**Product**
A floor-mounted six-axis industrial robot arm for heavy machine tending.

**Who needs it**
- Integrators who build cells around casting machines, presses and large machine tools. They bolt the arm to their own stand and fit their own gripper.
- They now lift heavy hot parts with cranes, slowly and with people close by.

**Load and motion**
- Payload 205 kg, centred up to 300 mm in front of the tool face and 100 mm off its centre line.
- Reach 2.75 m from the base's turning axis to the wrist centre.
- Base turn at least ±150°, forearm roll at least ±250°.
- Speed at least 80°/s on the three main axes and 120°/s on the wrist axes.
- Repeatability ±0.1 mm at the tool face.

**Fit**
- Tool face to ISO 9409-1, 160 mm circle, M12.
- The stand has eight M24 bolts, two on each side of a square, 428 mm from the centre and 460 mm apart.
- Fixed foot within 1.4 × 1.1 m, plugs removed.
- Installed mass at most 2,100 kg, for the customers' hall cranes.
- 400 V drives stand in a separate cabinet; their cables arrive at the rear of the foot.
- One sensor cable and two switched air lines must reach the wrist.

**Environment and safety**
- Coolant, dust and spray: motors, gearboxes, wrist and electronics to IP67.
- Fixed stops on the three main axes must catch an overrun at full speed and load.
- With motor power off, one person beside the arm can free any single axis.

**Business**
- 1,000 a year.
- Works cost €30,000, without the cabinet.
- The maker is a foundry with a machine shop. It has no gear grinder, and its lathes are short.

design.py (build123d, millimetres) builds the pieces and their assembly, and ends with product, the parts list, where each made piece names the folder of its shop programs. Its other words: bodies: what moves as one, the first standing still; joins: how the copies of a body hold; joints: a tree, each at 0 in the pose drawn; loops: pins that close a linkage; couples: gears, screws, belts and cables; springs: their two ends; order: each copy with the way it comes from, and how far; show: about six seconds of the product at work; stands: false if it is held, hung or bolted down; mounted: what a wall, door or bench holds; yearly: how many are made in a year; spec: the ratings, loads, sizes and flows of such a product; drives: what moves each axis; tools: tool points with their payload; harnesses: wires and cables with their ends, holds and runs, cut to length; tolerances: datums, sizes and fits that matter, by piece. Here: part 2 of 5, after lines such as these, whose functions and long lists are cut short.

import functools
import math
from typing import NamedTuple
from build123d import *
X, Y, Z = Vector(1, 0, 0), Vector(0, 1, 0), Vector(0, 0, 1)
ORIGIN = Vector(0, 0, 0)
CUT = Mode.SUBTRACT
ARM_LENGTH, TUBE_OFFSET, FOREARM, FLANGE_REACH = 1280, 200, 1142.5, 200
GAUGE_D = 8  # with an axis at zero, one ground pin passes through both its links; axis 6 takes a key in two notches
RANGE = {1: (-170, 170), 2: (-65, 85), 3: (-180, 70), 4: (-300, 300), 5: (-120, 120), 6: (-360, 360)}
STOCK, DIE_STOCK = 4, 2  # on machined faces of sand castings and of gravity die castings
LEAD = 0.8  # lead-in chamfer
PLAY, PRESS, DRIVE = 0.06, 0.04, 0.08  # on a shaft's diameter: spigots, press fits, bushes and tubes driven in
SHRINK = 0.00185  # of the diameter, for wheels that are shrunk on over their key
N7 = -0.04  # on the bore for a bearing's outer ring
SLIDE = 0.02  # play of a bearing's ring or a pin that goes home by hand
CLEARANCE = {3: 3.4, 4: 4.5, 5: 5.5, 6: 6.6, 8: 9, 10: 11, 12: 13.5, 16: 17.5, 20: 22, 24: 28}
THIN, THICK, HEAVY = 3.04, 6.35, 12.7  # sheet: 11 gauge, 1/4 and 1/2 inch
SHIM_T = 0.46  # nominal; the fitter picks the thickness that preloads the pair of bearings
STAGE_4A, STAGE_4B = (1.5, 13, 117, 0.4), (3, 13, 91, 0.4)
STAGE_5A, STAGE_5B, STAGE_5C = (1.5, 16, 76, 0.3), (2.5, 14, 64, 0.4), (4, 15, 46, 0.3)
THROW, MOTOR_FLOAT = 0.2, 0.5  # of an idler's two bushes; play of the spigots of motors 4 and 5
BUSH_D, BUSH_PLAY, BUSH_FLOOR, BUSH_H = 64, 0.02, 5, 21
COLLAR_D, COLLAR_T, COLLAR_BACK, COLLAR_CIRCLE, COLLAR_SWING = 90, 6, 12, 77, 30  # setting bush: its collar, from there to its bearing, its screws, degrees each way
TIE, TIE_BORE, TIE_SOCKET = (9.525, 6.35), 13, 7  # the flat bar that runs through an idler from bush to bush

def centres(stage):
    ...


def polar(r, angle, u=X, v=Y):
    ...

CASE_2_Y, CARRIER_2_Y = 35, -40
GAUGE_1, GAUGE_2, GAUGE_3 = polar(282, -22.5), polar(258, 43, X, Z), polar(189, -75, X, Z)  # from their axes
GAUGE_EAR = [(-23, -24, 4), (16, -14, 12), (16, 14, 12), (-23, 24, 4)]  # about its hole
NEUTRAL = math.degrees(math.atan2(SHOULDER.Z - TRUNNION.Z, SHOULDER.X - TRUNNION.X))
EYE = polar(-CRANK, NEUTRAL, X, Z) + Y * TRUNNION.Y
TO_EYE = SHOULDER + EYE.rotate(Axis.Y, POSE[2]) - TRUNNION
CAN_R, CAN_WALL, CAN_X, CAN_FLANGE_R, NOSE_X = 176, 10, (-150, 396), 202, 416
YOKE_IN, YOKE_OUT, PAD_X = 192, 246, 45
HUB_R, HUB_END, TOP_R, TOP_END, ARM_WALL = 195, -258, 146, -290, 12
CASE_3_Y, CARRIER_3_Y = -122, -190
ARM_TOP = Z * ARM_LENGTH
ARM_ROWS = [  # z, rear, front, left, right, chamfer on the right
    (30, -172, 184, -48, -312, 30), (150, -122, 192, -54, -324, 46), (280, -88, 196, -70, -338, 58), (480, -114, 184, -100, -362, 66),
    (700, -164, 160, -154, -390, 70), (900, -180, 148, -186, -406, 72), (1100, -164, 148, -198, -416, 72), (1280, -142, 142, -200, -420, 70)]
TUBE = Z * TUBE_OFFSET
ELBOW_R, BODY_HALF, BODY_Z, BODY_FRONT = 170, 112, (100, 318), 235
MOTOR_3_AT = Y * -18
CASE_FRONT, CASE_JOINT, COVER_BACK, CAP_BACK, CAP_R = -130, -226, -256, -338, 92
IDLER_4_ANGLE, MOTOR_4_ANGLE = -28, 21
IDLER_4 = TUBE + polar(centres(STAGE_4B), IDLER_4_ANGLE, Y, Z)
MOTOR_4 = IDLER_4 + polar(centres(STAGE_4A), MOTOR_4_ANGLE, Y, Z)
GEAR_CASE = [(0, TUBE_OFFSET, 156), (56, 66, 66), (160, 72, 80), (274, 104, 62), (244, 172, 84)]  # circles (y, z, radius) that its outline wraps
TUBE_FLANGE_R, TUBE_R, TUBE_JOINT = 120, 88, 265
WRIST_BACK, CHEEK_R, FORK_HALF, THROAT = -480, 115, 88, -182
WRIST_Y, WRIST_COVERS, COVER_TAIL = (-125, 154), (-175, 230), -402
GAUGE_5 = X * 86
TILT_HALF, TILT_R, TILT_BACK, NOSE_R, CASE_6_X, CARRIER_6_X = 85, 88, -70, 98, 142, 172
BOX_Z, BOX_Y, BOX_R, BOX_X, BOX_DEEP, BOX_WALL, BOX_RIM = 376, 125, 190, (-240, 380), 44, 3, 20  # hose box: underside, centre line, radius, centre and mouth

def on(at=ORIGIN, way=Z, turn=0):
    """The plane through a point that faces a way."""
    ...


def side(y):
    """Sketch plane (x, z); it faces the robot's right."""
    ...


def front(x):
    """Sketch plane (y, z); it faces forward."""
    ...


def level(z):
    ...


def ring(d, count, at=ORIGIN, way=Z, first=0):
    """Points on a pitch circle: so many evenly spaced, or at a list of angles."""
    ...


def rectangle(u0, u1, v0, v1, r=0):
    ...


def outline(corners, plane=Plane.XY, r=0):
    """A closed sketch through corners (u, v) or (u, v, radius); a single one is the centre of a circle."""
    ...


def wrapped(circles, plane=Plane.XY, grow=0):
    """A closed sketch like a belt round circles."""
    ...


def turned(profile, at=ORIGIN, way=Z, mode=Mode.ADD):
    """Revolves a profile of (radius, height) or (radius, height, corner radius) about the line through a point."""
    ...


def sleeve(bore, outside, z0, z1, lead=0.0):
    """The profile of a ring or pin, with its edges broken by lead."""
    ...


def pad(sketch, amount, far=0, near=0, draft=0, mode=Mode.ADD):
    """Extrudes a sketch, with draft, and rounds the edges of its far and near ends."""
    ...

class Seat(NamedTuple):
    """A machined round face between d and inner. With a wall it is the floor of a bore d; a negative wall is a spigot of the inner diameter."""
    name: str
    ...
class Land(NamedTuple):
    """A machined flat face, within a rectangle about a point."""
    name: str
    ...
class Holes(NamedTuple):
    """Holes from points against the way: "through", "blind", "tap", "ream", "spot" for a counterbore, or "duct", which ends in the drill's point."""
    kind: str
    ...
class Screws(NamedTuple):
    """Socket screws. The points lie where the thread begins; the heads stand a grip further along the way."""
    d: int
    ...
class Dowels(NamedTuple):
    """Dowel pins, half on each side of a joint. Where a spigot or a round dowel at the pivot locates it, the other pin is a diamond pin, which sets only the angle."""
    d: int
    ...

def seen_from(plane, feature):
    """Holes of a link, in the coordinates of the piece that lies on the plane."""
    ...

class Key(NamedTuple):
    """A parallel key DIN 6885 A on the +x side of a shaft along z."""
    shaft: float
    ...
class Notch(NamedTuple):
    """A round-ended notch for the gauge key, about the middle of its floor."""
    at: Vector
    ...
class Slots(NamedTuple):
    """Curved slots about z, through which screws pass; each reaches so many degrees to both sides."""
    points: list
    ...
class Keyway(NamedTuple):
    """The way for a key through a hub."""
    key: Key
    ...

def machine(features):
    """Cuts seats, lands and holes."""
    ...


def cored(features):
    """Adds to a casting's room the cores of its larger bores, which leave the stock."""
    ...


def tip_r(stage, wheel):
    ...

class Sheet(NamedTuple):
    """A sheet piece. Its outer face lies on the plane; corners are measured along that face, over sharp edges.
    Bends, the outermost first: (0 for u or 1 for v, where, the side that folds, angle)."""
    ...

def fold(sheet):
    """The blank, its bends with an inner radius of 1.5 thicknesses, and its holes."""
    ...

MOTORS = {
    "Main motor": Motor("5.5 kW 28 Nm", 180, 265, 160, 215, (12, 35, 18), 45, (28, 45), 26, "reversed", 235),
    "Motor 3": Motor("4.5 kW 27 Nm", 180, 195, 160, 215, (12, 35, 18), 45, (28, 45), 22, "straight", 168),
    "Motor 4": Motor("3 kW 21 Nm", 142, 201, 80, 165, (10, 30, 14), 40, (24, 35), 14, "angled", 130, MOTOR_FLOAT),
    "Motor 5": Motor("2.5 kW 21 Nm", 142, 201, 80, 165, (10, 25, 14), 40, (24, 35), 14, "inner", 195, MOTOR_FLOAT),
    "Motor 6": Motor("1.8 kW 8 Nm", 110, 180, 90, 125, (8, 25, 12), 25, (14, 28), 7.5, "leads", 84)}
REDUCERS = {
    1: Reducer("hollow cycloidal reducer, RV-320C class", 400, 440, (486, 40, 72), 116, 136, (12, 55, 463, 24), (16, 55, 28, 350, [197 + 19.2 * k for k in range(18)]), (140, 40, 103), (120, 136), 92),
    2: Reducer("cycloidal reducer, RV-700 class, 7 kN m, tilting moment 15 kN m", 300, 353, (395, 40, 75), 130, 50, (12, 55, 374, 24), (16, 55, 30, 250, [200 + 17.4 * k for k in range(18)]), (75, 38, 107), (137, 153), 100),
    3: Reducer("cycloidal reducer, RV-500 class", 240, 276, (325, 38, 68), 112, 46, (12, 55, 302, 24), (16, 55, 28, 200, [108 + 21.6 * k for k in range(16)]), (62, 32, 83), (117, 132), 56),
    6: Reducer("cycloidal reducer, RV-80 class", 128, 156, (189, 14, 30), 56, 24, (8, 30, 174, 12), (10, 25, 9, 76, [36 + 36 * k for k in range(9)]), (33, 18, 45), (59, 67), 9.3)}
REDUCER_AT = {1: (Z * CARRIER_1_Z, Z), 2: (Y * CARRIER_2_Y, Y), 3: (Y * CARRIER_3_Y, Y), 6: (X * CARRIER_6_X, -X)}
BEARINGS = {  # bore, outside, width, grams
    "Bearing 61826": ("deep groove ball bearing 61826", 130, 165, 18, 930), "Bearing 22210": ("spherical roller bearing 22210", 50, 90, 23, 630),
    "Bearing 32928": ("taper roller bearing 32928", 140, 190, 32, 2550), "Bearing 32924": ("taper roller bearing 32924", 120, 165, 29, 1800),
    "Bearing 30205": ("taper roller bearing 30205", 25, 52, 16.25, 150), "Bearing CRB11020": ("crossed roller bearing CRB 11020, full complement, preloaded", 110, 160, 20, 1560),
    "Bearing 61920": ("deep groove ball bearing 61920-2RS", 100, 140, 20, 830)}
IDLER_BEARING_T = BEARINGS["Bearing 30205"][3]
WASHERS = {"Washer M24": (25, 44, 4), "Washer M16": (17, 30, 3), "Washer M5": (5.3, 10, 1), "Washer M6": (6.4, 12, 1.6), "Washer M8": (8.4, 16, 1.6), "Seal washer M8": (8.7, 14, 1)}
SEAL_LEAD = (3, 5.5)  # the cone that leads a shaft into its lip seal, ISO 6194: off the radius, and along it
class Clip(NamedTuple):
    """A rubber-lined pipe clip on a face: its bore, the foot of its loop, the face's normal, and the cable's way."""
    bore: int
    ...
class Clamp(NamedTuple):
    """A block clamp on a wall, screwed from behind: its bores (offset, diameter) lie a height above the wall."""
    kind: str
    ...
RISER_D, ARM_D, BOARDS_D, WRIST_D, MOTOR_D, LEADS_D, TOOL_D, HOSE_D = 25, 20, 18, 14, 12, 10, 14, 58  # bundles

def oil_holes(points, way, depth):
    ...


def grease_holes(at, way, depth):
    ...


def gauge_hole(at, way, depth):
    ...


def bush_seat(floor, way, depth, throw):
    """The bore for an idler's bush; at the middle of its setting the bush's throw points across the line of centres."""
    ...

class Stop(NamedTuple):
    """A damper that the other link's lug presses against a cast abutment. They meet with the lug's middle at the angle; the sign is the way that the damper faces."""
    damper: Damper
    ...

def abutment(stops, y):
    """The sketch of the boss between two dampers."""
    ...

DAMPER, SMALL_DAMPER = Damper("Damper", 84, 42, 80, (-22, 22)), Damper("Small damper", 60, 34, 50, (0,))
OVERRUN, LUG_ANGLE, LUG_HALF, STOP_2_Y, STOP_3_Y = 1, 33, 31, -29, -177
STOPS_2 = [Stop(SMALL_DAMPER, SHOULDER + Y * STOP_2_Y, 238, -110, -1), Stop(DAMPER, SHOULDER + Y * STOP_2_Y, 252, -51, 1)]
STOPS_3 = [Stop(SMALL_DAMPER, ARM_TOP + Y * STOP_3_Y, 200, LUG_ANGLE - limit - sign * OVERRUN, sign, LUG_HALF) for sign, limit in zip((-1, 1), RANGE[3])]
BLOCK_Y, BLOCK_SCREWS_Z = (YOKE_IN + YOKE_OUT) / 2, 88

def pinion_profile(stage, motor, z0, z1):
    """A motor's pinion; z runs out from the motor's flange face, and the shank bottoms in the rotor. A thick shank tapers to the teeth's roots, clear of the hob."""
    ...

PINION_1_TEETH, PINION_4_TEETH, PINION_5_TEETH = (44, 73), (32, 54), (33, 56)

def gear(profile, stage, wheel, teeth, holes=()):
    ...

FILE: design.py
# ================================================================ Balancer
END_T, ROD_D, EYE_R, EYE_HALF, EYE_SHANK = HEAVY, 63.5, 62, 28, 90
ROD_LENGTH = 578
PISTON_FACE = -EYE_SHANK - ROD_LENGTH + 3  # from the eye
SPRING_SEAT = CAN_X[1] - 22
SPRING_FITTED = round(SPRING_SEAT - TO_EYE.length - PISTON_FACE, 2)
# The springs pull 30 kN with the arm upright and 52 kN at 85 degrees, 46 short of solid. With 205 kg centred 300 beyond the flange they leave 6.1 kN m at most to drive 2.
# They see 360 to 375 MPa upright and 640 at full stroke, under 45% of the bar's 1450. Their ends are ground.
# For that range they are shot-peened and preset out of house (EN 13906-1); the shop's route lists the coiling
SPRINGS = {"Outer spring": (32, 322, 7, 730), "Middle spring": (26, 250, 9, 705), "Inner spring": (20, 190, 12.25, 710)}  # wire, outside, active coils, free length
END_SCREWS = Screws(12, 35, END_T, ring(372, 12, X * CAN_X[0], -X, 15), -X)
GUIDE_SCREWS = Screws(10, 30, 14, ring(138, 4, first=45), Z)
END_CAP_SCREWS = Screws(6, 16, 6, ring(176, 6), Z)
PISTON_SCREWS = Screws(12, 40, 17, ring(38, 4), -Z)
NOSE_HOLES = GUIDE_SCREWS._replace(points=ring(138, 4, X * NOSE_X, X, 45), way=X).tapped()
CAN_PLUGS = [oil_holes([way * (YOKE_IN + 47)], way, 15) for way in (Y, -Y)]  # for greasing the springs
CAN_CUTS = [
    Seat("End face", X * CAN_X[0], -X, 2 * CAN_FLANGE_R + 6, 316), Seat("Nose", X * NOSE_X, X, 182, 96), Seat("Guide bore", X * (SPRING_SEAT - 12), X, 110, 110, NOSE_X - SPRING_SEAT + 12),
    *[Seat("Trunnion", way * (YOKE_IN - 3), way, 112, 50 - PLAY, -50) for way in (Y, -Y)],
    END_SCREWS.tapped(48), NOSE_HOLES, Holes("through", NOSE_HOLES.points, X, 8.5, 54), *CAN_PLUGS, *[Holes("through", plug.points, plug.way, 9, 80) for plug in CAN_PLUGS]]


@functools.cache
def can_skin():
    back, fore = CAN_X
    with BuildPart() as skin:
        turned([(0, back - STOCK), (CAN_FLANGE_R, back - STOCK), (CAN_FLANGE_R, back + 30, 8), (CAN_R, back + 48, 12), (CAN_R, fore - 3, 26), (90, fore, 6), (86, NOSE_X + STOCK), (0, NOSE_X + STOCK)], way=X)
        for way in (Y, -Y):
            turned([(0, 160), (62, 160), (48, YOKE_IN), (25 + STOCK, YOKE_IN + 1, 3), (25 + STOCK, YOKE_IN + 47), (0, YOKE_IN + 47)], way=way)
    return skin.part


@functools.cache
def can_room():
    with BuildPart() as room:
        inside = CAN_R - CAN_WALL
        turned([(0, CAN_X[0] - 10), (inside, CAN_X[0] - 10), (inside, SPRING_SEAT, 5), (72, SPRING_SEAT), (67, SPRING_SEAT - 10, 3), (0, SPRING_SEAT - 10)], way=X)
        cored(CAN_CUTS)
    return room.part


def make_balancer_housing():
    with BuildPart() as housing:
        add(can_skin())
        add(can_room(), mode=CUT)
        machine(CAN_CUTS)
    return housing.part


END_CAP_AT = on(X * (CAN_X[0] - END_T), -X)
JACK_HOLES = Holes("tap", ring(106, 3, END_CAP_AT.origin, -X, 90), -X, 16, 17)  # for the press tool's three jack screws, which bear on the piston
END_PLATE = Sheet(on(X * CAN_X[0], -X), END_T, [(*tuple(polar(CAN_FLANGE_R / math.cos(math.pi / 8) - 4, 22.5 + 45 * k))[:2], 150) for k in range(8)],
                  [END_SCREWS.through(), Holes("through", [END_CAP_AT.origin], -X, 66, END_T), JACK_HOLES, Holes("tap", [END_CAP_AT.from_local_coords(p) for p in END_CAP_SCREWS.points], -X, 6, 15)],
                  broken=(1,))
PISTON = [(0, -17), (96, -17), (157, -9), (157, 2), (156, 3), (72, 3), (70, 15), (ROD_D / 2 + 0.05 + LEAD, 15), (ROD_D / 2 + 0.05, 15 - LEAD), (ROD_D / 2 + 0.05, 0), (0, 0)]
GUIDE = [(36, -90 + LEAD), (36 + LEAD, -90), (44, -90), (55 - PLAY / 2, -52), (55 - PLAY / 2, 0), (82, 0), (82, 13), (81, 14), (38 + LEAD, 14), (38, 14 - LEAD), (38, 6), (33, 6), (33, -10), (36, -10)]
GUIDE_BUSH = sleeve(ROD_D + 0.12 + DRIVE, 72 + DRIVE, 0, 80, LEAD)  # a bush closes by its interference
BUSH_R = 25 + DRIVE / 2
TRUNNION_BUSH = [(BUSH_R, LEAD), (BUSH_R + LEAD, 0), (37, 0), (37, 2.8), (30 + DRIVE / 2, 2.8), (30 + DRIVE / 2, 48), (29.2, 50), (BUSH_R + LEAD, 50), (BUSH_R, 50 - LEAD)]
BUSH_GROOVES = [(54.8, 4, 8), (53, 23, 27), (54.8, 42, 46)]  # floor, from, to: grease between two O-rings
GREASE_Z = sum(BUSH_GROOVES[1][1:]) / 2
BUSH_FEED = Holes("through", [Vector(-30, 0, GREASE_Z)], -X, 3.5, 5)
EYE_COVER = [(34, LEAD), (34 + LEAD, 0), (44.2, 0), (45 + PRESS / 2, 2), (45 + PRESS / 2, 16), (44.5, 16.5), (34 + LEAD, 16.5), (34, 16.5 - LEAD)]
EYE_COVER_GROOVE = (85.2, 6, 10)
EYE_PIN_Y = (-100, HUB_END)
EYE_PIN_LENGTH, EYE_PIN_HEAD = EYE_PIN_Y[0] - EYE_PIN_Y[1], 76
PULLER_THREAD = Holes("tap", [Z * EYE_PIN_LENGTH], Z, 20, 30)  # in the soft head: a puller's M20 spindle draws the pin
EYE_PIN_R = (BEARINGS["Bearing 22210"][1] - SLIDE) / 2  # the hardened shank slides through the bearing, so no pressing force passes its rollers
EYE_PIN = [(8.75, 0), (23.5, 0), (EYE_PIN_R, 1.5), (EYE_PIN_R, EYE_PIN_LENGTH - 34), *sleeve(17.5, EYE_PIN_HEAD + 0.02, EYE_PIN_LENGTH - 34, EYE_PIN_LENGTH, 1)[:4], (8.75, EYE_PIN_LENGTH)]
ROD = [(0, 0), (ROD_D / 2, 0), (ROD_D / 2, ROD_LENGTH - SEAL_LEAD[0] / math.tan(math.radians(30))), (ROD_D / 2 - SEAL_LEAD[0], ROD_LENGTH), (0, ROD_LENGTH)]
EYE_GREASE = grease_holes(polar(EYE_R, 90), Y, 20)
ROD_HOLES = [PISTON_SCREWS.tapped(), Holes("tap", [Z * ROD_LENGTH], Z, 24, 42)]
EYE_CUTS = [Land("Side", Z * -EYE_HALF, -Z, (200, 140)), Land("Side", Z * EYE_HALF, Z, (200, 140)), Seat("Bearing seat", Z * -11.5, Z, 90 + N7, 58, EYE_HALF + 11.5),
            Seat("Seal seat", Z * -10, -Z, 68, 68, EYE_HALF - 10), Land("Shank end", X * -EYE_SHANK, -X, (80, 80)), Holes("tap", [X * -EYE_SHANK], -X, 24, 31), *EYE_GREASE]
BLOCK_HOLES = Screws(16, 55, 30, [Vector(PAD_X, y, 0) for y in (-BLOCK_SCREWS_Z, BLOCK_SCREWS_Z)], -X)
BLOCK_HALF = (YOKE_OUT - YOKE_IN) / 2
BLOCK_BACK = -50
BLOCK_GREASE = grease_holes(Vector(BLOCK_BACK, 0, BLOCK_HALF + TRUNNION_BUSH[3][1] - GREASE_Z), -X, 22)
BLOCK_CUTS = [Land("Sole", X * PAD_X, X, (250, 70)), Land("Inner side", Z * BLOCK_HALF, Z, (140, 250)), Seat("Bush seat", Z * -BLOCK_HALF, Z, 60, 60, 2 * BLOCK_HALF), BLOCK_HOLES.spotted(28, 4), BLOCK_HOLES.through(), *BLOCK_GREASE]


def make_end_plate():
    return fold(END_PLATE)


def make_piston():
    with BuildPart() as piston:
        turned(PISTON)
        machine([PISTON_SCREWS.through()])
    return piston.part


def make_piston_rod():
    with BuildPart() as rod:
        turned(ROD)
        machine(ROD_HOLES)
    return rod.part


def make_rod_guide():
    with BuildPart() as guide:
        turned(GUIDE)
        machine([GUIDE_SCREWS.through()])
    return guide.part


def make_guide_bush():
    with BuildPart() as bush:
        turned(GUIDE_BUSH)
    return bush.part


def make_trunnion_bush():
    with BuildPart() as bush:
        turned(TRUNNION_BUSH)
        for groove in BUSH_GROOVES:
            turned(sleeve(0, *groove), mode=CUT)
        machine([BUSH_FEED])
    return bush.part


def make_eye_cover():
    with BuildPart() as cover:
        turned(EYE_COVER)
        turned(sleeve(EYE_COVER_GROOVE[0], 100, *EYE_COVER_GROOVE[1:]), mode=CUT)
    return cover.part


def make_eye_pin():
    with BuildPart() as pin:
        turned(EYE_PIN)
        machine([PULLER_THREAD])
    return pin.part


def coil(size, fitted=SPRING_FITTED):
    wire, outside = size[:2]
    with BuildPart() as spring:
        turned(sleeve(outside - 2 * wire, outside, 0, fitted))
    return spring.part


def make_outer_spring():
    return coil(SPRINGS["Outer spring"])


def make_middle_spring():  # wound the other hand, so that the coils can't catch
    return coil(SPRINGS["Middle spring"])


def make_inner_spring():
    return coil(SPRINGS["Inner spring"])


def bore_room(cuts):
    with BuildPart() as room:
        cored(cuts)
    return room.part


@functools.cache
def eye_skin():
    with BuildPart() as skin:
        for sign in (1, -1):
            pad(wrapped([(0, 0, EYE_R), (-EYE_SHANK - STOCK + 6, 24, 6), (-EYE_SHANK - STOCK + 6, -24, 6)]), sign * (EYE_HALF + STOCK), draft=1.5)
    return skin.part


@functools.cache
def eye_room():
    with BuildPart() as room:
        turned(sleeve(0, 58, -20, 0))
        cored(EYE_CUTS)
    return room.part


def make_rod_eye():
    with BuildPart() as eye:
        add(eye_skin())
        add(eye_room(), mode=CUT)
        machine(EYE_CUTS)
    return eye.part


@functools.cache
def block_skin():
    half = [(PAD_X + STOCK, 112, 5), (11, 112, 10), (11, 62, 8), (BLOCK_BACK, 40, 38)]
    with BuildPart() as skin:
        for amount in (BLOCK_HALF + STOCK, 2 - BLOCK_HALF):
            pad(outline([*half, *[(x, -y, r) for x, y, r in half[::-1]]]), amount, far=3, draft=1.5)
    return skin.part


def make_trunnion_block():
    with BuildPart() as block:
        add(block_skin())
        add(bore_room(BLOCK_CUTS), mode=CUT)
        machine(BLOCK_CUTS)
    return block.part


# ================================================================ Lower arm
CARRIER_2_SCREWS, CARRIER_3_SCREWS = REDUCERS[2].carrier_screws(*REDUCER_AT[2]), REDUCERS[3].carrier_screws(ARM_TOP + Y * CARRIER_3_Y, Y)
EAR = Vector(EYE.X, 0, EYE.Z)
EYE_SCREW = Screws(16, 190, EYE_PIN_LENGTH + WASHERS["Washer M16"][2], [EAR + Y * EYE_PIN_Y[0]], -Y)
HUB_FLOOR, HUB_LUG_Y = CARRIER_2_Y - 33, STOP_2_Y + DAMPER.width / 2
HUB_LUGS = [([(150, 0, 8), (264, 0, 8), (254, 26, 12), (140, 90, 8)], 60), ([(150, 0, 8), (294, 0, 8), (288, 56, 16), (120, 124, 8)], 88)]  # corners along its face and behind it, and width
LOW_CLAMP, HIGH_CLAMP = Clamp("Twin clamp", Vector(174, -205, 400), -X, Z, 22), Clamp("Twin clamp", Vector(0, -398, 1070), Y, Z, 21)
DRESS_HOLES = Holes("tap", [Vector(x, -402, 790) for x in (-48, 48)], -Y, 12, 24)  # free, for a customer's brackets
ARM_CUTS = [
    Seat("Reducer 2 seat", Y * CARRIER_2_Y, Y, REDUCERS[2].carrier, 176, 6), Seat("Reducer 3 seat", ARM_TOP + Y * CARRIER_3_Y, Y, REDUCERS[3].carrier, 146, 6),
    Seat("Head bore", EAR + Y * (HUB_END + 35), -Y, EYE_PIN_HEAD, EYE_PIN_HEAD, 35), Seat("Pin bore", EAR + Y * EYE_PIN_Y[0], -Y, 50, 0, 56),
    CARRIER_2_SCREWS.spotted(28, 3), CARRIER_3_SCREWS.spotted(28, 3), *[s.through(3)._replace(depth=s.grip + 9) for s in (CARRIER_2_SCREWS, CARRIER_3_SCREWS)],
    REDUCERS[2].dowel(*REDUCER_AT[2]).reamed(), REDUCERS[3].dowel(ARM_TOP + Y * CARRIER_3_Y, Y).reamed(),
    EYE_SCREW.tapped(), *map(Stop.tapped, STOPS_3), LOW_CLAMP.screws.through(), HIGH_CLAMP.screws.through(), DRESS_HOLES,
    gauge_hole(GAUGE_2 + Y * HUB_LUG_Y, Y, 20), gauge_hole(ARM_TOP + GAUGE_3 + Y * (STOP_3_Y + SMALL_DAMPER.width / 2), Y, 20)]


def arm_section(row, wall=0):
    """A chamfered box; its sides lean away from the parting at x = 0."""
    z, rear, fore, left, right, bevel = row
    rear, fore, left, right, bevel, lean = rear + wall, fore - wall, left - wall, right + wall, bevel - 0.6 * wall, math.tan(math.radians(1.5))
    corners = [(0, left, 0), (rear, left, 34), (rear, right + bevel, 22), (rear + bevel, right, 22), (0, right, 0), (fore - bevel, right, 22), (fore, right + bevel, 22), (fore, left, 34)]
    return outline([(x, y + abs(x) * lean * (-1 if y == left else 1), max(r - wall, 0)) for x, y, r in corners], level(z))


@functools.cache
def arm_skin():
    with BuildPart() as skin:
        loft([arm_section(row) for row in ARM_ROWS])
        turned([(0, CARRIER_2_Y + 6), (162, CARRIER_2_Y + 6), (168, CARRIER_2_Y + 2), (HUB_R, CARRIER_2_Y + 2, 8), (HUB_R, -340), (0, -340)], way=Y)
        turned([(0, CARRIER_3_Y + 6), (130, CARRIER_3_Y + 6), (134, CARRIER_3_Y - 2), (TOP_R, CARRIER_3_Y - 2, 6), (TOP_R, TOP_END - 60), (0, TOP_END - 60)], ARM_TOP, Y)
        for scoop in ([(-150, -250), (-304, 200, 40), (-370, 245), (-460, 245), (-460, -250)], [(TOP_END + 30, 1460), (TOP_END, 1270, 90), (-345, 1150, 50), (-460, 1185), (-460, 1460)]):
            extrude(outline(scoop, front(0)), 300, both=True, mode=CUT)
        turned([(0, -84), (40, -84, 20), (64, -118, 20), (64, HUB_END, 8), (0, HUB_END)], EAR, Y)  # ear for the balancer
        for stop, limit, (corners, width) in zip(STOPS_2, RANGE[2], HUB_LUGS):  # lugs that meet the dampers
            face = polar(1, stop.angle + limit + stop.sign * OVERRUN, X, Z)
            pad(outline(corners, Plane(Y * HUB_LUG_Y, x_dir=face, z_dir=Y * -stop.sign)), stop.sign * width, far=6, near=3)
        turned([(0, CARRIER_2_Y + 6), (162, CARRIER_2_Y + 6), (168, CARRIER_2_Y + 2), (HUB_R + 9, CARRIER_2_Y + 2, 16), (HUB_R + 9, 0), (0, 0)], way=Y, mode=CUT)
        pad(abutment(STOPS_3, STOP_3_Y + SMALL_DAMPER.width / 2), SMALL_DAMPER.width + 26, near=2)
        for clamp in (LOW_CLAMP, HIGH_CLAMP):
            for p in clamp.screws.heads():
                turned([(0, -12), (17, -12), (11, 0), (0, 0)], p, -clamp.way)
        for p in DRESS_HOLES.points:
            turned([(0, -12), (19, -12), (13, 0), (0, 0)], p, -Y)
    return skin.part


@functools.cache
def arm_room():
    with BuildPart() as room:
        loft([arm_section(row, ARM_WALL) for row in ARM_ROWS])
        for z, keep in ((100, Keep.TOP), (1215, Keep.BOTTOM)):
            split(bisect_by=level(z), keep=keep)
        turned(sleeve(0, 280, -221, -180), ARM_TOP, Y, CUT)
        turned([(0, HUB_FLOOR), (HUB_R - 22, HUB_FLOOR, 16), (HUB_R - 16, -350), (0, -350)], way=Y)
        turned([(0, -221), (TOP_R - 21, -221, 8), (TOP_R - 15, -430), (0, -430)], ARM_TOP, Y)
        turned([(0, -50), (36, -50), (40.5, -85, 20), (63, -118, 20), (63, HUB_END - 1), (0, HUB_END - 1)], EAR, Y, CUT)
        pad(outline([(-60, 0, 70), (-150, 190), (-270, 190), (-270, -190), (-68, -190)], on(Y * (EYE.Y + 34), -Y, NEUTRAL), 10), 68, far=3, near=3)  # slot for the rod
        for clamp in (LOW_CLAMP, HIGH_CLAMP):
            pad(outline(rectangle(-20, 20, -56, 56, 8), clamp.plane), -16, mode=CUT)
        for at, d in ((Y * CARRIER_2_Y, 180), (ARM_TOP + Y * CARRIER_3_Y, 150)):
            turned(sleeve(0, d, -3, 8), at, Y)
            turned(sleeve(0, 110, -40, 0), at, Y)
        cored(ARM_CUTS)
    return room.part


def make_lower_arm():
    with BuildPart() as arm:
        add(arm_skin())
        add(arm_room(), mode=CUT)
        machine(ARM_CUTS)
    return arm.part


# ================================================================ Elbow housing
MOTOR_4_AT = MOTOR_4 + X * -126
LUG_R, GAUGE_EAR_Y, GAUGE_4_R = 262, (-156, -100), 106
LUG_WAY = polar(1, LUG_ANGLE, X, Z)
LUG_SCREWS = Screws(10, 25, THICK, [LUG_WAY * LUG_R + Y * y for y in (-168, -136)], LUG_WAY)
ELBOW_CLAMP = Clamp("Twin clamp", LUG_WAY * (LUG_R + THICK) + Y * -340, LUG_WAY, Y, THICK)
TOP_CLIP = Clip(ARM_D, Vector(140, -20, BODY_Z[1]), Z, Y)
CARRIER_SCREWS = Screws(10, 25, THICK, [Vector(x, y, BOX_Z - THICK) for x in (-85, 30) for y in (-15, 45)], Z)
VALVE_BRACKET_SCREWS = Screws(8, 25, HEAVY, [Vector(125, BODY_HALF, z) for z in (150, 240)], Y)
GEAR_COVER_SCREWS = Screws(6, 25, 12, [Vector(CASE_JOINT, y, z) + polar(r - 8, a, Y, Z) for (y, z, r), angles in zip(GEAR_CASE, ((72, 112, 152, 205), (245,), (275,), (320,), (25, 68))) for a in angles], -X)
GEAR_COVER_PINS = [Vector(CASE_JOINT, *GEAR_CASE[k][:2]) + polar(GEAR_CASE[k][2] - 8, a, Y, Z) for k, a in ((0, 180), (3, 355))]
GEAR_COVER_DOWELS = Dowels(8, 20, GEAR_COVER_PINS, -X, GEAR_COVER_PINS[0])
CASE_3_SCREWS = REDUCERS[3].case_screws(*REDUCER_AT[3])
ELBOW_PLUGS = [oil_holes([MOTOR_3_AT + Z * -108, MOTOR_3_AT + X * 108], Y, 36), oil_holes([Vector(-28, 0, BODY_Z[1])], Z, 18), oil_holes([Vector(CASE_FRONT, 262, 76)], X, 29)]
ELBOW_TOOLING = Holes("through", [p for p in CASE_3_SCREWS.points if p.Z < -145 or (p.X > 145 and p.Z < 0)], -Y, 10.3, 100)  # drilled through, to hold the casting by
IDLER_4_SHOULDERS, THROW_4 = (-227, -157), polar(1, IDLER_4_ANGLE + 90, Y, Z)
BUSH_DEEP = IDLER_BEARING_T + BUSH_FLOOR  # from an idler's shoulder to the back of its bush
ELBOW_BUSH = bush_seat(IDLER_4 + X * (IDLER_4_SHOULDERS[1] + BUSH_DEEP), -X, BUSH_DEEP - 2, THROW_4)

ELBOW_CUTS = [
    Seat("Reducer face", Y * CASE_3_Y, -Y, 328, 262), Seat("Reducer seat", Y * (CASE_3_Y + 26), -Y, REDUCERS[3].case, 264, 26),
    Land("Motor 3 pad", MOTOR_3_AT + Vector(16, 0, -16), Y, (222, 222)), Seat("Motor 3 seat", MOTOR_3_AT - Y * 12, Y, 160, 136, 12),
    Land("Cover joint", Vector(CASE_JOINT, 90, 175), -X, (520, 390)), Seat("Rear bearing seat", TUBE + X * -121, -X, 165 + N7, 148, 34), ELBOW_BUSH,
    Seat("Wheel room", TUBE + X * -178, -X, 282, 264, 48), gauge_hole(GAUGE_3 + Y * GAUGE_EAR_Y[1], Y, GAUGE_EAR_Y[1] - GAUGE_EAR_Y[0] + 5), gauge_hole(TUBE + Vector(BODY_FRONT, -GAUGE_4_R), X, 14),
    Seat("Nose", TUBE + X * BODY_FRONT, X, 242, 176), Seat("Front bearing seat", TUBE + X * 185, X, 190 + N7, 172, 50),
    Land("Motor 4 pad", MOTOR_4_AT, X, (148, 148)), Seat("Motor 4 seat", MOTOR_4_AT - X * 12, X, 80, 56, 12),
    CASE_3_SCREWS.tapped(), MOTORS["Motor 3"].screws(MOTOR_3_AT, Y).tapped(), MOTORS["Motor 4"].screws(MOTOR_4_AT, X).tapped(), GEAR_COVER_SCREWS.tapped(), GEAR_COVER_DOWELS.reamed(),
    LUG_SCREWS.tapped(), TOP_CLIP.screw.tapped(), CARRIER_SCREWS.tapped(), VALVE_BRACKET_SCREWS.tapped(), *ELBOW_PLUGS, ELBOW_TOOLING]


@functools.cache
def elbow_skin():
    with BuildPart() as skin:
        pad(outline([(-BODY_HALF, BODY_Z[0], 24), (BODY_HALF, BODY_Z[0], 24), (BODY_HALF, BODY_Z[1], 50), (-BODY_HALF, BODY_Z[1], 50)], front(CASE_FRONT - 10)), 350, far=14)
        turned([(0, 150), (96, 150), (116, 172, 12), (116, BODY_FRONT + STOCK, 3), (0, BODY_FRONT + STOCK)], TUBE, X)
        pad(wrapped(GEAR_CASE, front(CASE_JOINT - STOCK)), CASE_FRONT - CASE_JOINT + STOCK, far=12)
        turned([(0, CASE_3_Y - STOCK), (162, CASE_3_Y - STOCK), (163, CASE_3_Y + 2), (ELBOW_R, CASE_3_Y + 2, 4), (ELBOW_R, -74, 24), (136, MOTOR_3_AT.Y - 4, 12), (0, MOTOR_3_AT.Y - 4)], way=Y)
        pad(outline([(-92, -92, 16), (-30, -124, 20), (92, -124, 60), (124, -30, 20), (124, 88, 40), (-92, 88, 12)], side(MOTOR_3_AT.Y + STOCK)), 30)
        pad(outline(rectangle(-71, 71, -71, 71, 12), on(MOTOR_4_AT + X * STOCK, X)), -24)
        turned([(0, -4), (44, -4), (40, 3), (0, 3)], IDLER_4 + X * CASE_FRONT, X)
        pad(outline(rectangle(167, LUG_R, -LUG_HALF, LUG_HALF, 8), on(Y * -192, -Y, LUG_ANGLE)), -98, near=4, far=6)  # lug that meets the dampers
        pad(outline(GAUGE_EAR, Plane(GAUGE_3 + Y * GAUGE_EAR_Y[0], x_dir=GAUGE_3, z_dir=Y)), GAUGE_EAR_Y[1] - GAUGE_EAR_Y[0], near=2, far=2)
        for p in CARRIER_SCREWS.points:
            turned([(0, -60), (21, -60), (15, 0, 2), (0, 0)], p)
    return skin.part


@functools.cache
def elbow_room():
    with BuildPart() as room:
        pad(outline(rectangle(14 - BODY_HALF, BODY_HALF - 14, BODY_Z[0] + 14, BODY_Z[1] - 14, 36), front(-106)), 276, far=8, near=8)
        turned([(0, -130), (172, -130), (172, -80, 10), (136, -44, 10), (100, -30), (0, -30)], way=Y, mode=CUT)
        for screws in (TOP_CLIP.screw, VALVE_BRACKET_SCREWS):  # bosses keep these holes out of the oil
            for p in screws.points:
                turned([(0, -25), (12, -25, 3), (16, -8), (0, -8)], p, screws.way, CUT)
        turned([(0, -160), (75, -160), (75, -100), (20, -100), (20, 160), (87, 160), (87, 200), (0, 200)], TUBE, X)
        pad(wrapped(GEAR_CASE, front(CASE_JOINT - 10), -16), 81, far=4)
        turned([(0, CASE_3_Y - 10), (133, CASE_3_Y - 10), (133, -101), (136, -98), (136, -74, 3), (119, -74, 3), (119, -50, 2), (70, -50), (70, -8), (0, -8)], way=Y)
        turned(sleeve(0, 60, -34, 0), MOTOR_4_AT, X)
        cored(ELBOW_CUTS)
    return room.part


def make_elbow_housing():
    with BuildPart() as housing:
        add(elbow_skin())
        add(elbow_room(), mode=CUT)
        machine(ELBOW_CUTS)
    return housing.part


# ================================================================ Tube and gears of axis 4; z runs forward from axis 3
TUBE_END = FOREARM + WRIST_BACK
SHAFT_SCREWS = Screws(12, 40, 22, ring(212, 12, Z * TUBE_JOINT, first=15), Z)
WRIST_SCREWS = Screws(12, 40, 22, ring(212, 12, Z * TUBE_END, first=15), -Z)
SHAFT_DOWEL, WRIST_DOWEL = (Dowels(8, 20, ring(212, 1, Z * z), Z, Z * z) for z in (TUBE_JOINT, TUBE_END))
WHEEL_4_SCREWS = Screws(12, 45, 25, ring(92, 12, Z * -178), -Z)
TUBE_CLAMP = Clamp("Tube clamp", Vector(-70, 0, TUBE_END - 110), X, Z, 19, sealed=True)
TUBE_SPOTS = TUBE_CLAMP.screws._replace(grip=TUBE_CLAMP.wall).spotted(16, 2)  # cut seats for the seal washers
SHAFT_CAST = [(30, -181), (64, -181), (64, -112), (58, -96), (58, 150), (74, 176), (74, 211), (84, 213), (84, 237), (124, 237), (124, 268), (46, 268), (44, 150), (44, -110), (30, -135)]
SHAFT_REAR = [(59, -178), (60 + PRESS / 2, -176), (60 + PRESS / 2, -116), (66, -110)]
SHAFT_MIDDLE = [(69, 160), (69, 174), (70 + PRESS / 2, 176), (70 + PRESS / 2, 217), (79, 217), (80, 219), (80, 240), (TUBE_FLANGE_R - 1, 240), (TUBE_FLANGE_R + 5, 246)]
SHAFT_FRONT = [(126, 238), (TUBE_FLANGE_R, 238), (TUBE_FLANGE_R, TUBE_JOINT - 1), (TUBE_FLANGE_R - 1, TUBE_JOINT), (85 + LEAD, TUBE_JOINT), (85, TUBE_JOINT - LEAD), (85, TUBE_JOINT - 6), (42, TUBE_JOINT - 6)]
SHAFT_HOLES = [SHAFT_SCREWS.tapped(29), SHAFT_DOWEL.reamed(), WHEEL_4_SCREWS.tapped(), gauge_hole(Vector(-GAUGE_4_R, 0, TUBE_JOINT), Z, 30)]
TUBE_ENDS = ((TUBE_END, 1), (TUBE_JOINT, -1))
TUBE_CAST_END = [(77, -50), (74, 8), (TUBE_FLANGE_R, 8), (TUBE_FLANGE_R, -25), (TUBE_R + 3, -34), (TUBE_R, -90)]  # radius, and how far beyond the joint
TUBE_CAST = [(r, z + sign * out) for z, sign in TUBE_ENDS for r, out in TUBE_CAST_END[::sign]]
TUBE_NECK = [(TUBE_R + 5, -36), (TUBE_R + 5, -22), (TUBE_FLANGE_R - 1, -22), (TUBE_FLANGE_R + 2, -19)]
TUBE_SPIGOT = [(70, 5), (85 - PLAY / 2 - LEAD, 5), (85 - PLAY / 2, 5 - LEAD), (85 - PLAY / 2, 0), (TUBE_FLANGE_R - 1, 0), (TUBE_FLANGE_R + 2, -3)]
TUBE_HOLES = [Holes("through", SHAFT_SCREWS.points, -Z, CLEARANCE[12], 22), Holes("through", WRIST_SCREWS.points, Z, CLEARANCE[12], 22), SHAFT_DOWEL.reamed(-1), WRIST_DOWEL.reamed(), TUBE_CLAMP.screws.through(),
              Holes("through", SHAFT_HOLES[-1].points, -Z, CLEARANCE[GAUGE_D], 22)]


@functools.cache
def shaft_casting():
    with BuildPart() as casting:
        turned(SHAFT_CAST)
    return casting.part


def make_tube_shaft():  # the tube is parted at a flange to fit between the lathe's centres
    with BuildPart() as shaft:
        add(shaft_casting())
        turned([*SHAFT_REAR, (70, -190), (27, -190), (27, -178)], mode=CUT)
        turned([*SHAFT_MIDDLE, (130, 160)], mode=CUT)
        turned([*SHAFT_FRONT, (42, 280), (126, 280)], mode=CUT)
        machine(SHAFT_HOLES)
    return shaft.part


@functools.cache
def tube_casting():
    with BuildPart() as casting:
        turned(TUBE_CAST)
        for sign in (1, -1):  # a flat strip along each side
            pad(outline(rectangle(-28, 28, TUBE_JOINT + 70, TUBE_END - 70, 12), front(sign * 70)), sign * 21, far=3)
    return casting.part


def make_arm_tube():
    with BuildPart() as tube:
        add(tube_casting())
        for z, sign in TUBE_ENDS:
            turned([*TUBE_SPIGOT, (TUBE_FLANGE_R + 2, 12), (70, 12)], Z * z, Z * sign, CUT)
            turned([*TUBE_NECK, (TUBE_FLANGE_R + 2, -36)], Z * z, Z * sign, CUT)
        machine([*TUBE_HOLES, TUBE_SPOTS])
    return tube.part


def wheel_profile(stage, bore, z0, z1):
    return sleeve(bore, 2 * tip_r(stage, 1), z0, z1, 0.5)


def idler_profile(stage, shoulders, teeth, seat):
    """A pinion on its hollow shaft: journals of 25 at the ends, and a wheel's seat between them."""
    journal, r, tip, ends = 12.51, round(seat * (1 + SHRINK), 2) / 2, tip_r(stage, 0), (shoulders[0] - 15, shoulders[1] + 15)
    return [(TIE_BORE / 2, ends[0]), (journal - LEAD, ends[0]), (journal, ends[0] + LEAD), (journal, ends[0] + 15), (r - 0.5, ends[0] + 15), (r, ends[0] + 15.5), (r, teeth[0]), (tip - 0.5, teeth[0]), (tip, teeth[0] + 0.5),
            (tip, teeth[1] - 0.5), (tip - 0.5, teeth[1]), (r, teeth[1]), (r, ends[1] - 15.5), (r - 0.5, ends[1] - 15), (journal, ends[1] - 15), (journal, ends[1] - LEAD), (journal - LEAD, ends[1]), (TIE_BORE / 2, ends[1])]


TIP_4, WHEEL_4_TEETH, IDLER_4_TEETH, IDLER_WHEEL_4_TEETH = tip_r(STAGE_4B, 1), (-221, -182), (-223, -180), (-180, -160)
WHEEL_4_LIP = -150 - SHIM_T
WHEEL_4 = [(30, -203 + LEAD), (30 + LEAD, -203), (108, -203), (114, -221), (TIP_4 - 1, -221), (TIP_4, -220), (TIP_4, -183), (TIP_4 - 1, -182), (65, -182), (65, WHEEL_4_LIP - 0.5), (64.5, WHEEL_4_LIP),
           (60.04 + LEAD, WHEEL_4_LIP), (60.04, WHEEL_4_LIP - LEAD), (60.04, -178), (30, -178)]
IDLER_4_KEY = Key(32, sum(IDLER_WHEEL_4_TEETH) / 2)
IDLER_SHAFT_4 = idler_profile(STAGE_4B, IDLER_4_SHOULDERS, IDLER_4_TEETH, IDLER_4_KEY.shaft)
IDLER_WHEEL_4 = wheel_profile(STAGE_4A, IDLER_4_KEY.shaft, *IDLER_WHEEL_4_TEETH)
PINION_4 = pinion_profile(STAGE_4A, "Motor 4", *PINION_4_TEETH)
CABLE_TUBE_4 = [(30 - SEAL_LEAD[0], -262), (30 + PRESS / 2, SEAL_LEAD[1] - 262), *sleeve(50.8, 60 + PRESS, -262, -180, LEAD)[2:]]
COLLAR_SCREWS = Screws(5, 20, SHIM_T + COLLAR_T + WASHERS["Washer M5"][2], ring(COLLAR_CIRCLE, 4, Z * SHIM_T, first=45), -Z)
SHIMS = {name: Sheet(Plane.XY, SHIM_T, [(0, 0, outside / 2)], [Holes("through", [Z * SHIM_T], Z, bore, SHIM_T), *more])
         for name, bore, outside, *more in (("Shim 4", 120.3, 130), ("Idler shim", BUSH_D + 2, COLLAR_D, Holes("through", COLLAR_SCREWS.points, Z, CLEARANCE[5], SHIM_T)))}
# An idler's bearings sit in two bushes of the same throw, both a sliding fit. The flat tie keys them together, so the shaft stays parallel.
# The outer one is turned from outside with a pin spanner and locked by its four screws; the preload shim lies under its collar.
BUSH_WEB, SETTING_WEB, SETTING_H = BUSH_FLOOR - 1, COLLAR_BACK - 1, COLLAR_BACK + BUSH_H - BUSH_FLOOR
TIE_WAY = (9.6, 6.4)


def bush_mouth(floor, top):
    """A bush's profile from its outside to its axis, before the bearing's seat is bored."""
    return [*sleeve(0, BUSH_D - BUSH_PLAY, 0, top, LEAD)[2:4], (24, top), (24, floor + 0.5), (21, floor + 0.5), (21, floor - 1), (0, floor - 1)]


def bush_cuts(floor, socket):
    """The bearing's seat, the pilot for the tie's way, and a dot that marks the side of the throw."""
    web = Z * (floor - 1)
    return [Seat("Idler bearing seat", Vector(THROW, 0, floor), Z, 52 + N7, 30, BUSH_H - BUSH_FLOOR), Holes("blind", [web], Z, TIE_WAY[1] + 0.2, socket + 2), Holes("blind", [web + X * 12], Z, 3, 1)]


ECCENTRIC_BUSH = [(0, 0), *sleeve(0, BUSH_D - BUSH_PLAY, 0, BUSH_H, LEAD)[:2], *bush_mouth(BUSH_FLOOR, BUSH_H)]
ECCENTRIC_CUTS = bush_cuts(BUSH_FLOOR, BUSH_WEB)
SETTING_BUSH = [(0, -COLLAR_T), *sleeve(0, COLLAR_D, -COLLAR_T, 0, 0.5)[:4], ((BUSH_D - BUSH_PLAY) / 2, 0), *bush_mouth(COLLAR_BACK, SETTING_H)]
SETTING_GROOVE = (BUSH_D - 4.8, 4.5, 8.5)
SETTING_CUTS = [*bush_cuts(COLLAR_BACK, TIE_SOCKET), Slots(ring(COLLAR_CIRCLE, 4, Z * -COLLAR_T, first=45), -Z, CLEARANCE[5], COLLAR_T, COLLAR_SWING), Holes("blind", ring(40, 2, Z * -COLLAR_T), -Z, 5, 5)]


def idler_bush(profile, cuts, web, socket, groove=None):
    with BuildPart() as bush:
        turned(profile)
        if groove:
            turned(sleeve(groove[0], BUSH_D + 2, *groove[1:]), mode=CUT)
        machine(cuts)
        with BuildSketch(level(web)):
            Rectangle(*TIE_WAY)
        extrude(amount=-socket, mode=CUT)
    return bush.part


def make_eccentric_bush():
    return idler_bush(ECCENTRIC_BUSH, ECCENTRIC_CUTS, BUSH_WEB, BUSH_WEB)


def make_setting_bush():
    return idler_bush(SETTING_BUSH, SETTING_CUTS, SETTING_WEB, TIE_SOCKET, SETTING_GROOVE)


def tie_length(shoulders):
    """From the back of the inner bush to 0.5 short of the floor of the outer one's socket."""
    return BUSH_DEEP + shoulders[1] - shoulders[0] + IDLER_BEARING_T + COLLAR_BACK - SETTING_WEB + TIE_SOCKET - 0.5


def bush_tie(shoulders):
    with BuildPart() as tie:
        with BuildSketch():
            Rectangle(*TIE)
        extrude(amount=tie_length(shoulders))
    return tie.part


def make_bush_tie_4():
    return bush_tie(IDLER_4_SHOULDERS)


def make_bush_tie_5():
    return bush_tie(IDLER_5_SHOULDERS)


def make_shim_4():
    return fold(SHIMS["Shim 4"])


def make_idler_shim():
    return fold(SHIMS["Idler shim"])


def make_wheel_4():
    return gear(WHEEL_4, STAGE_4B, 1, WHEEL_4_TEETH, [WHEEL_4_SCREWS.through()])


def make_idler_shaft_4():
    return gear(IDLER_SHAFT_4, STAGE_4B, 0, IDLER_4_TEETH, [IDLER_4_KEY])


def make_idler_wheel_4():
    return gear(IDLER_WHEEL_4, STAGE_4A, 1, IDLER_WHEEL_4_TEETH, [Keyway(IDLER_4_KEY, *IDLER_WHEEL_4_TEETH)])


def make_pinion_4():
    return gear(PINION_4, STAGE_4A, 0, PINION_4_TEETH, [MOTORS["Motor 4"].key(-1)])


def make_cable_tube_4():
    with BuildPart() as tube:
        turned(CABLE_TUBE_4)
    return tube.part


# ================================================================ Wrist; the gears' z runs to the left from the wrist centre
IDLER_5C = X * -centres(STAGE_5C)
IDLER_5B = IDLER_5C - X * centres(STAGE_5B)
MOTOR_5_AT = IDLER_5B - X * centres(STAGE_5A) + Y * 85
GEAR_FLOOR, IDLER_5_SHOULDERS = 113, (117.5, 196)
WRIST_BUSHES = [bush_seat(at + Y * (IDLER_5_SHOULDERS[0] - BUSH_DEEP), Y, GEAR_FLOOR + BUSH_DEEP - IDLER_5_SHOULDERS[0], Z) for at in (IDLER_5C, IDLER_5B)]
CHEEK = [(0, 0, CHEEK_R), (COVER_TAIL + 60, 46, 63), (COVER_TAIL + 60, -46, 63)]
CHEEK_SPOTS = [(x, sign * z) for sign in (1, -1) for x, z in ((100.5, 36.6), (27.7, 103.4), (-100, 105.3), (-220, 103.2), (-342, 101), (-397, 40))]
GEAR_SIDE_SCREWS = Screws(6, 35, 20, [Vector(x, WRIST_Y[1], z) for x, z in CHEEK_SPOTS], Y)
CABLE_SIDE_SCREWS = Screws(6, 25, 12, [Vector(x, WRIST_Y[0], z) for x, z in CHEEK_SPOTS], -Y)
GEAR_SIDE_PINS = [Vector(x, WRIST_Y[1], 0) for x in (CHEEK_R - 8, -397)]
GEAR_SIDE_DOWELS = Dowels(8, 20, GEAR_SIDE_PINS, Y, GEAR_SIDE_PINS[0])
WRIST_PLUGS = [oil_holes([Vector(-150, 132, sign * CHEEK_R)], Z * sign, 24) for sign in (1, -1)]
# The crossed roller bearing is clamped on both rings in the gear-side cheek: it takes the wheel's 17 kN (43 at the peak, of about 98 that it bears) and all thrust.
# The ball bearing's outer ring slides in the other cheek, so nothing is preloaded across the fork.
BEARING_5_Y, RING_FACE, CABLE_FLOOR = (97, 117), 110, -112
RING_SCREWS = Screws(6, 16, 4, ring(176, 8, Z * RING_FACE, first=22.5), Z)
RING_HOLES = RING_SCREWS._replace(points=[on(ORIGIN, Y).from_local_coords(p) for p in RING_SCREWS.points], way=Y).tapped()
WRIST_GAUGE = gauge_hole(GAUGE_5 + Y * CABLE_FLOOR, -Y, 5 - CABLE_FLOOR - FORK_HALF)
CHEEK_CLIP = Clip(LEADS_D, Vector(-135, WRIST_Y[0], 45), -Y, X)
WRIST_CUTS = [
    Land("Gear cover joint", Vector(-145, WRIST_Y[1], 0), Y, (540, 250)), Seat("Ring face", Y * RING_FACE, Y, 194, 148),
    Seat("Main bearing seat", Y * BEARING_5_Y[0], Y, 160 + N7 / 2, 130, RING_FACE - BEARING_5_Y[0]), Seat("Seal seat", Y * (FORK_HALF - 1), Y, 140, 140, 10),
    *WRIST_BUSHES, WRIST_GAUGE, RING_HOLES,
    Land("Cable cover joint", Vector(-145, WRIST_Y[0], 0), -Y, (540, 250)), Seat("Support bearing seat", Y * (0.5 - BEARING_5_Y[0]), -Y, 140 + SLIDE, 106, 20.5), Seat("Seal seat", Y * (1 - FORK_HALF), -Y, 120, 120, 9.5),
    Land("Motor 5 pad", MOTOR_5_AT, -Y, (144, 144)), Seat("Motor 5 seat", MOTOR_5_AT + Y * 12, -Y, 80, 56, 12),
    Seat("Tube face", X * WRIST_BACK, -X, 2 * TUBE_FLANGE_R + 6, 150), Seat("Tube seat", X * (WRIST_BACK + 6), -X, 170, 146, 6),
    GEAR_SIDE_SCREWS.tapped(), GEAR_SIDE_DOWELS.reamed(), CABLE_SIDE_SCREWS.tapped(), MOTORS["Motor 5"].screws(MOTOR_5_AT, -Y).tapped(),
    WRIST_SCREWS._replace(points=ring(212, 12, X * WRIST_BACK, X, 15), way=-X).tapped(), Dowels(8, 20, ring(212, 1, X * WRIST_BACK, X), -X).reamed(), CHEEK_CLIP.screw.tapped(), *WRIST_PLUGS]


@functools.cache
def wrist_skin():
    right, left = WRIST_Y[0] - STOCK, WRIST_Y[1] + STOCK
    with BuildPart() as skin:
        pad(wrapped(CHEEK, side(left)), left - right)
        loft([outline(rectangle(y0, y1, -z, z, r), front(x)) for x, y0, y1, z, r in ((-460, -104, 104, 104, 100), (-420, -108, 118, 105, 84), (-380, -116, 138, 106, 56), (-335, -120, 148, 106, 30))])
        turned([(0, WRIST_BACK - STOCK), (TUBE_FLANGE_R, WRIST_BACK - STOCK), (TUBE_FLANGE_R, WRIST_BACK + 32, 6), (0, WRIST_BACK + 32)], way=X)
        extrude(outline(rectangle(THROAT, 200, -NOSE_R - 4, NOSE_R + 4, 6)), 150, both=True, mode=CUT)
        for sign in (1, -1):  # bearing bosses, which the tool flange swings past
            pad(wrapped([(0, 0, 96), (THROAT, 0, 46)], side(sign * FORK_HALF)), sign * -20)
        for plug in WRIST_PLUGS:
            turned([(0, -8), (19, -8), (14, 0), (0, 0)], plug.points[0], plug.way)
    return skin.part


@functools.cache
def wrist_room():
    with BuildPart() as room:
        pad(outline([(-389, -93, 46), (THROAT - 13, -95, 12), (THROAT - 13, 95, 12), (-389, 93, 46)], side(89)), 206, near=4)
        turned(sleeve(0, 150, -440, -390, 12), Y * 26, X)
        pad(outline(rectangle(-70, 70, -70, 70, 10), on(MOTOR_5_AT - Y * STOCK, Y)), 20, mode=CUT)
        pad(wrapped(CHEEK, side(CABLE_FLOOR), -16), 23, near=4)
        turned([(0, -CABLE_FLOOR), (79, -CABLE_FLOOR), (76, BEARING_5_Y[1], 2), (0, BEARING_5_Y[1])], way=-Y, mode=CUT)
        pad(outline(rectangle(-12, 12, -12, 32, 8), CHEEK_CLIP.plane.offset(STOCK)), -20, mode=CUT)
        turned([(0, WRIST_BACK - 10), (74, WRIST_BACK - 10), (74, -446), (88, -425, 10), (88, -392), (80, -366), (0, -366)], way=X)
        pad(wrapped(CHEEK, side(WRIST_Y[1] + 10), -16), WRIST_Y[1] + 10 - GEAR_FLOOR, far=2)
        turned(sleeve(0, 60, 0, 30), MOTOR_5_AT, Y)
        cored(WRIST_CUTS)
    return room.part


def make_wrist_housing():
    with BuildPart() as housing:
        add(wrist_skin())
        add(wrist_room(), mode=CUT)
        machine(WRIST_CUTS)
    return housing.part


STUB_Y = TILT_HALF - 3
# At the peak of 3200 N m the last two stages bear about 600 MPa at the root; at the rated 1250 N m, under 1200 MPa on the flank.
TIP_5, WHEEL_5_TEETH, WHEEL_5_WEB = tip_r(STAGE_5C, 1), (121.5, 165.5), 134
IDLER_5C_TEETH, IDLER_5B_TEETH, IDLER_WHEEL_5C_TEETH, IDLER_WHEEL_5B_TEETH = (121, 167), (140, 195), (167, 194), (120, 140)
PILOT_R, WHEEL_5_CIRCLE = (55.01, 50 - SEAL_LEAD[0]), 84  # of wheel 5 and of the trunnion, in the tilt housing
WHEEL_5_SCREWS = Screws(12, 70, WHEEL_5_WEB - STUB_Y, ring(WHEEL_5_CIRCLE, [a for a in range(0, 360, 30) if a % 120], Z * STUB_Y), Z)
WHEEL_5_DOWELS = Dowels(12, 28, ring(WHEEL_5_CIRCLE, 3, Z * STUB_Y), Z)  # these alone carry the peak torque
WHEEL_5 = [(0, STUB_Y), (PILOT_R[0] - 0.5, STUB_Y), (PILOT_R[0], STUB_Y + LEAD), (PILOT_R[0], BEARING_5_Y[1]), (61, BEARING_5_Y[1]), (61, WHEEL_5_TEETH[0]),
           *sleeve(0, 2 * TIP_5, *WHEEL_5_TEETH, 1)[:4], (74, WHEEL_5_TEETH[1]), (56, WHEEL_5_WEB), (0, WHEEL_5_WEB)]
NIP = 0.02  # by which the sleeve and the ring clamp the crossed roller bearing
SEAL_SLEEVE = [(55.03, TILT_HALF), (58, TILT_HALF), (60.01, TILT_HALF + SEAL_LEAD[1]), (60.01, BEARING_5_Y[0] + NIP), (55.5, BEARING_5_Y[0] + NIP), (55.03, BEARING_5_Y[0] - 0.5)]
RING_TOP = BEARING_5_Y[1] + 3
CLAMP_RING = [(80.6, RING_FACE), (96, RING_FACE), (96, RING_FACE + RING_SCREWS.grip), (82.7, RING_FACE + RING_SCREWS.grip), (82.7, RING_TOP), (72, RING_TOP),
              (72, BEARING_5_Y[1] - NIP), (80.1, BEARING_5_Y[1] - NIP), (80.1, RING_FACE + 0.5)]
RING_CUTS = [Seat("Room for the bush", IDLER_5C + Z * (RING_FACE + 4.5), -Z, BUSH_D + 2, BUSH_D + 2, 4.5), Holes("through", RING_SCREWS.points, -Z, CLEARANCE[6], RING_SCREWS.grip)]
IDLER_5C_KEY, IDLER_5B_KEY = Key(50, sum(IDLER_WHEEL_5C_TEETH) / 2), Key(30, sum(IDLER_WHEEL_5B_TEETH) / 2)
IDLER_SHAFT_5C = idler_profile(STAGE_5C, IDLER_5_SHOULDERS, IDLER_5C_TEETH, IDLER_5C_KEY.shaft)
IDLER_SHAFT_5B = idler_profile(STAGE_5B, IDLER_5_SHOULDERS, IDLER_5B_TEETH, IDLER_5B_KEY.shaft)
IDLER_WHEEL_5C, IDLER_WHEEL_5B = wheel_profile(STAGE_5B, IDLER_5C_KEY.shaft, *IDLER_WHEEL_5C_TEETH), wheel_profile(STAGE_5A, IDLER_5B_KEY.shaft, *IDLER_WHEEL_5B_TEETH)
PINION_5 = pinion_profile(STAGE_5A, "Motor 5", *PINION_5_TEETH)
TRUNNION_END, COIL_START = 121, 300  # the leads of motor 6 cross axis 5 in a coil, from a clip on the trunnion
TRUNNION_5_SCREWS = Screws(8, 55, TRUNNION_END - STUB_Y, ring(80, 6, Z * STUB_Y, first=30), Z)
TRUNNION_5 = [(30, STUB_Y + 2), (32, STUB_Y), (PILOT_R[1] - 0.5, STUB_Y), (PILOT_R[1], STUB_Y + 0.5), (PILOT_R[1], TILT_HALF), (50.01, TILT_HALF + SEAL_LEAD[1]), (50.01, BEARING_5_Y[1]), (54, BEARING_5_Y[1]),
              (54, TRUNNION_END - 1), (53, TRUNNION_END), (32, TRUNNION_END), (30, TRUNNION_END - 2)]
COIL_CLIP = Clip(LEADS_D, polar(55 + LEADS_D / 2, COIL_START, X, Z) - Y * TRUNNION_END, -Y, polar(1, COIL_START + 90, X, Z))
TRUNNION_HOLES = [TRUNNION_5_SCREWS.through(), seen_from(on(ORIGIN, -Y), COIL_CLIP.screw.tapped())]


def make_wheel_5():
    return gear(WHEEL_5, STAGE_5C, 1, WHEEL_5_TEETH, [WHEEL_5_SCREWS.through(), WHEEL_5_DOWELS.reamed(-1)])


def make_seal_sleeve():
    with BuildPart() as track:
        turned(SEAL_SLEEVE)
    return track.part


def make_clamp_ring():
    with BuildPart() as clamp:
        turned(CLAMP_RING)
        machine(RING_CUTS)
    return clamp.part


def make_idler_shaft_5c():
    return gear(IDLER_SHAFT_5C, STAGE_5C, 0, IDLER_5C_TEETH, [IDLER_5C_KEY])


def make_idler_shaft_5b():
    return gear(IDLER_SHAFT_5B, STAGE_5B, 0, IDLER_5B_TEETH, [IDLER_5B_KEY])


def make_idler_wheel_5c():
    return gear(IDLER_WHEEL_5C, STAGE_5B, 1, IDLER_WHEEL_5C_TEETH, [Keyway(IDLER_5C_KEY, *IDLER_WHEEL_5C_TEETH)])


def make_idler_wheel_5b():
    return gear(IDLER_WHEEL_5B, STAGE_5A, 1, IDLER_WHEEL_5B_TEETH, [Keyway(IDLER_5B_KEY, *IDLER_WHEEL_5B_TEETH)])


def make_pinion_5():
    return gear(PINION_5, STAGE_5A, 0, PINION_5_TEETH, [MOTORS["Motor 5"].key(-1)])


def make_hollow_trunnion():
    with BuildPart() as trunnion:
        turned(TRUNNION_5)
        machine(TRUNNION_HOLES)
    return trunnion.part


MOTOR_6_AT = X * 84
CASE_6_SCREWS = REDUCERS[6].case_screws(*REDUCER_AT[6])
TILT_COVER_SCREWS = Screws(5, 16, 7, [Vector(TILT_BACK, y, z) for y in (-45, 45) for z in (-81, 81)], -X)
TILT_PLUGS = [oil_holes([Vector(105, 0, sign * TILT_R)], Z * sign, 14) for sign in (1, -1)]  # fill and drain of gearbox 6
TILT_SIDE_HOLES = [*TILT_PLUGS, *[Holes("through", plug.points, plug.way, 7, 30) for plug in TILT_PLUGS], gauge_hole(GAUGE_5 + Y * (2 - TILT_HALF), -Y, 12)]
NOTCH_R = 95
TILT_CUTS = [
    Seat("Reducer face", X * CASE_6_X, X, 2 * NOSE_R + 6, 142), Seat("Reducer seat", X * (CASE_6_X - 18), X, REDUCERS[6].case, 144, 18),
    Land("Cover joint", X * TILT_BACK, -X, (180, 190)), Land("Motor 6 pad", MOTOR_6_AT, -X, (110, 110)), Seat("Motor 6 seat", MOTOR_6_AT + X * 11, -X, 90, 66, 11),
    *[Seat("Side", way * TILT_HALF, way, 138, 56) for way in (Y, -Y)], Seat("Wheel seat", Y * STUB_Y, Y, 2 * PILOT_R[0] + PLAY / 2, 56, 3), Seat("Trunnion seat", Y * -STUB_Y, -Y, 2 * PILOT_R[1] + PLAY / 2, 56, 3),
    CASE_6_SCREWS.tapped(), TILT_COVER_SCREWS.tapped(), MOTORS["Motor 6"].screws(MOTOR_6_AT, -X).tapped(),
    *[holes._replace(points=[on(ORIGIN, way).from_local_coords(p) for p in holes.points], way=way)
      for way, holes in ((Y, WHEEL_5_SCREWS.tapped(26)), (Y, WHEEL_5_DOWELS.reamed()._replace(d=WHEEL_5_DOWELS.d + SLIDE)), (-Y, TRUNNION_5_SCREWS.tapped(21)))], *TILT_SIDE_HOLES,
    Notch(Vector(130, 0, NOTCH_R), Z, X, 36, NOSE_R - NOTCH_R)]


@functools.cache
def tilt_skin():
    with BuildPart() as skin:
        pad(outline(rectangle(2 - TILT_HALF, TILT_HALF - 2, -TILT_R, TILT_R, 24), front(TILT_BACK - STOCK)), 184, far=14)
        turned([(0, 90), (TILT_HALF - 1, 90), (TILT_HALF, CHEEK_R + 3, 3), (NOSE_R, CHEEK_R + 3, 4), (NOSE_R, CASE_6_X + STOCK), (0, CASE_6_X + STOCK)], way=X)
        turned(sleeve(0, 132, -TILT_HALF - STOCK, TILT_HALF + STOCK), way=Y)
        for plug in TILT_PLUGS:
            turned([(0, -12), (12.8, -12), (12, 0), (0, 0)], plug.points[0], plug.way)
    return skin.part
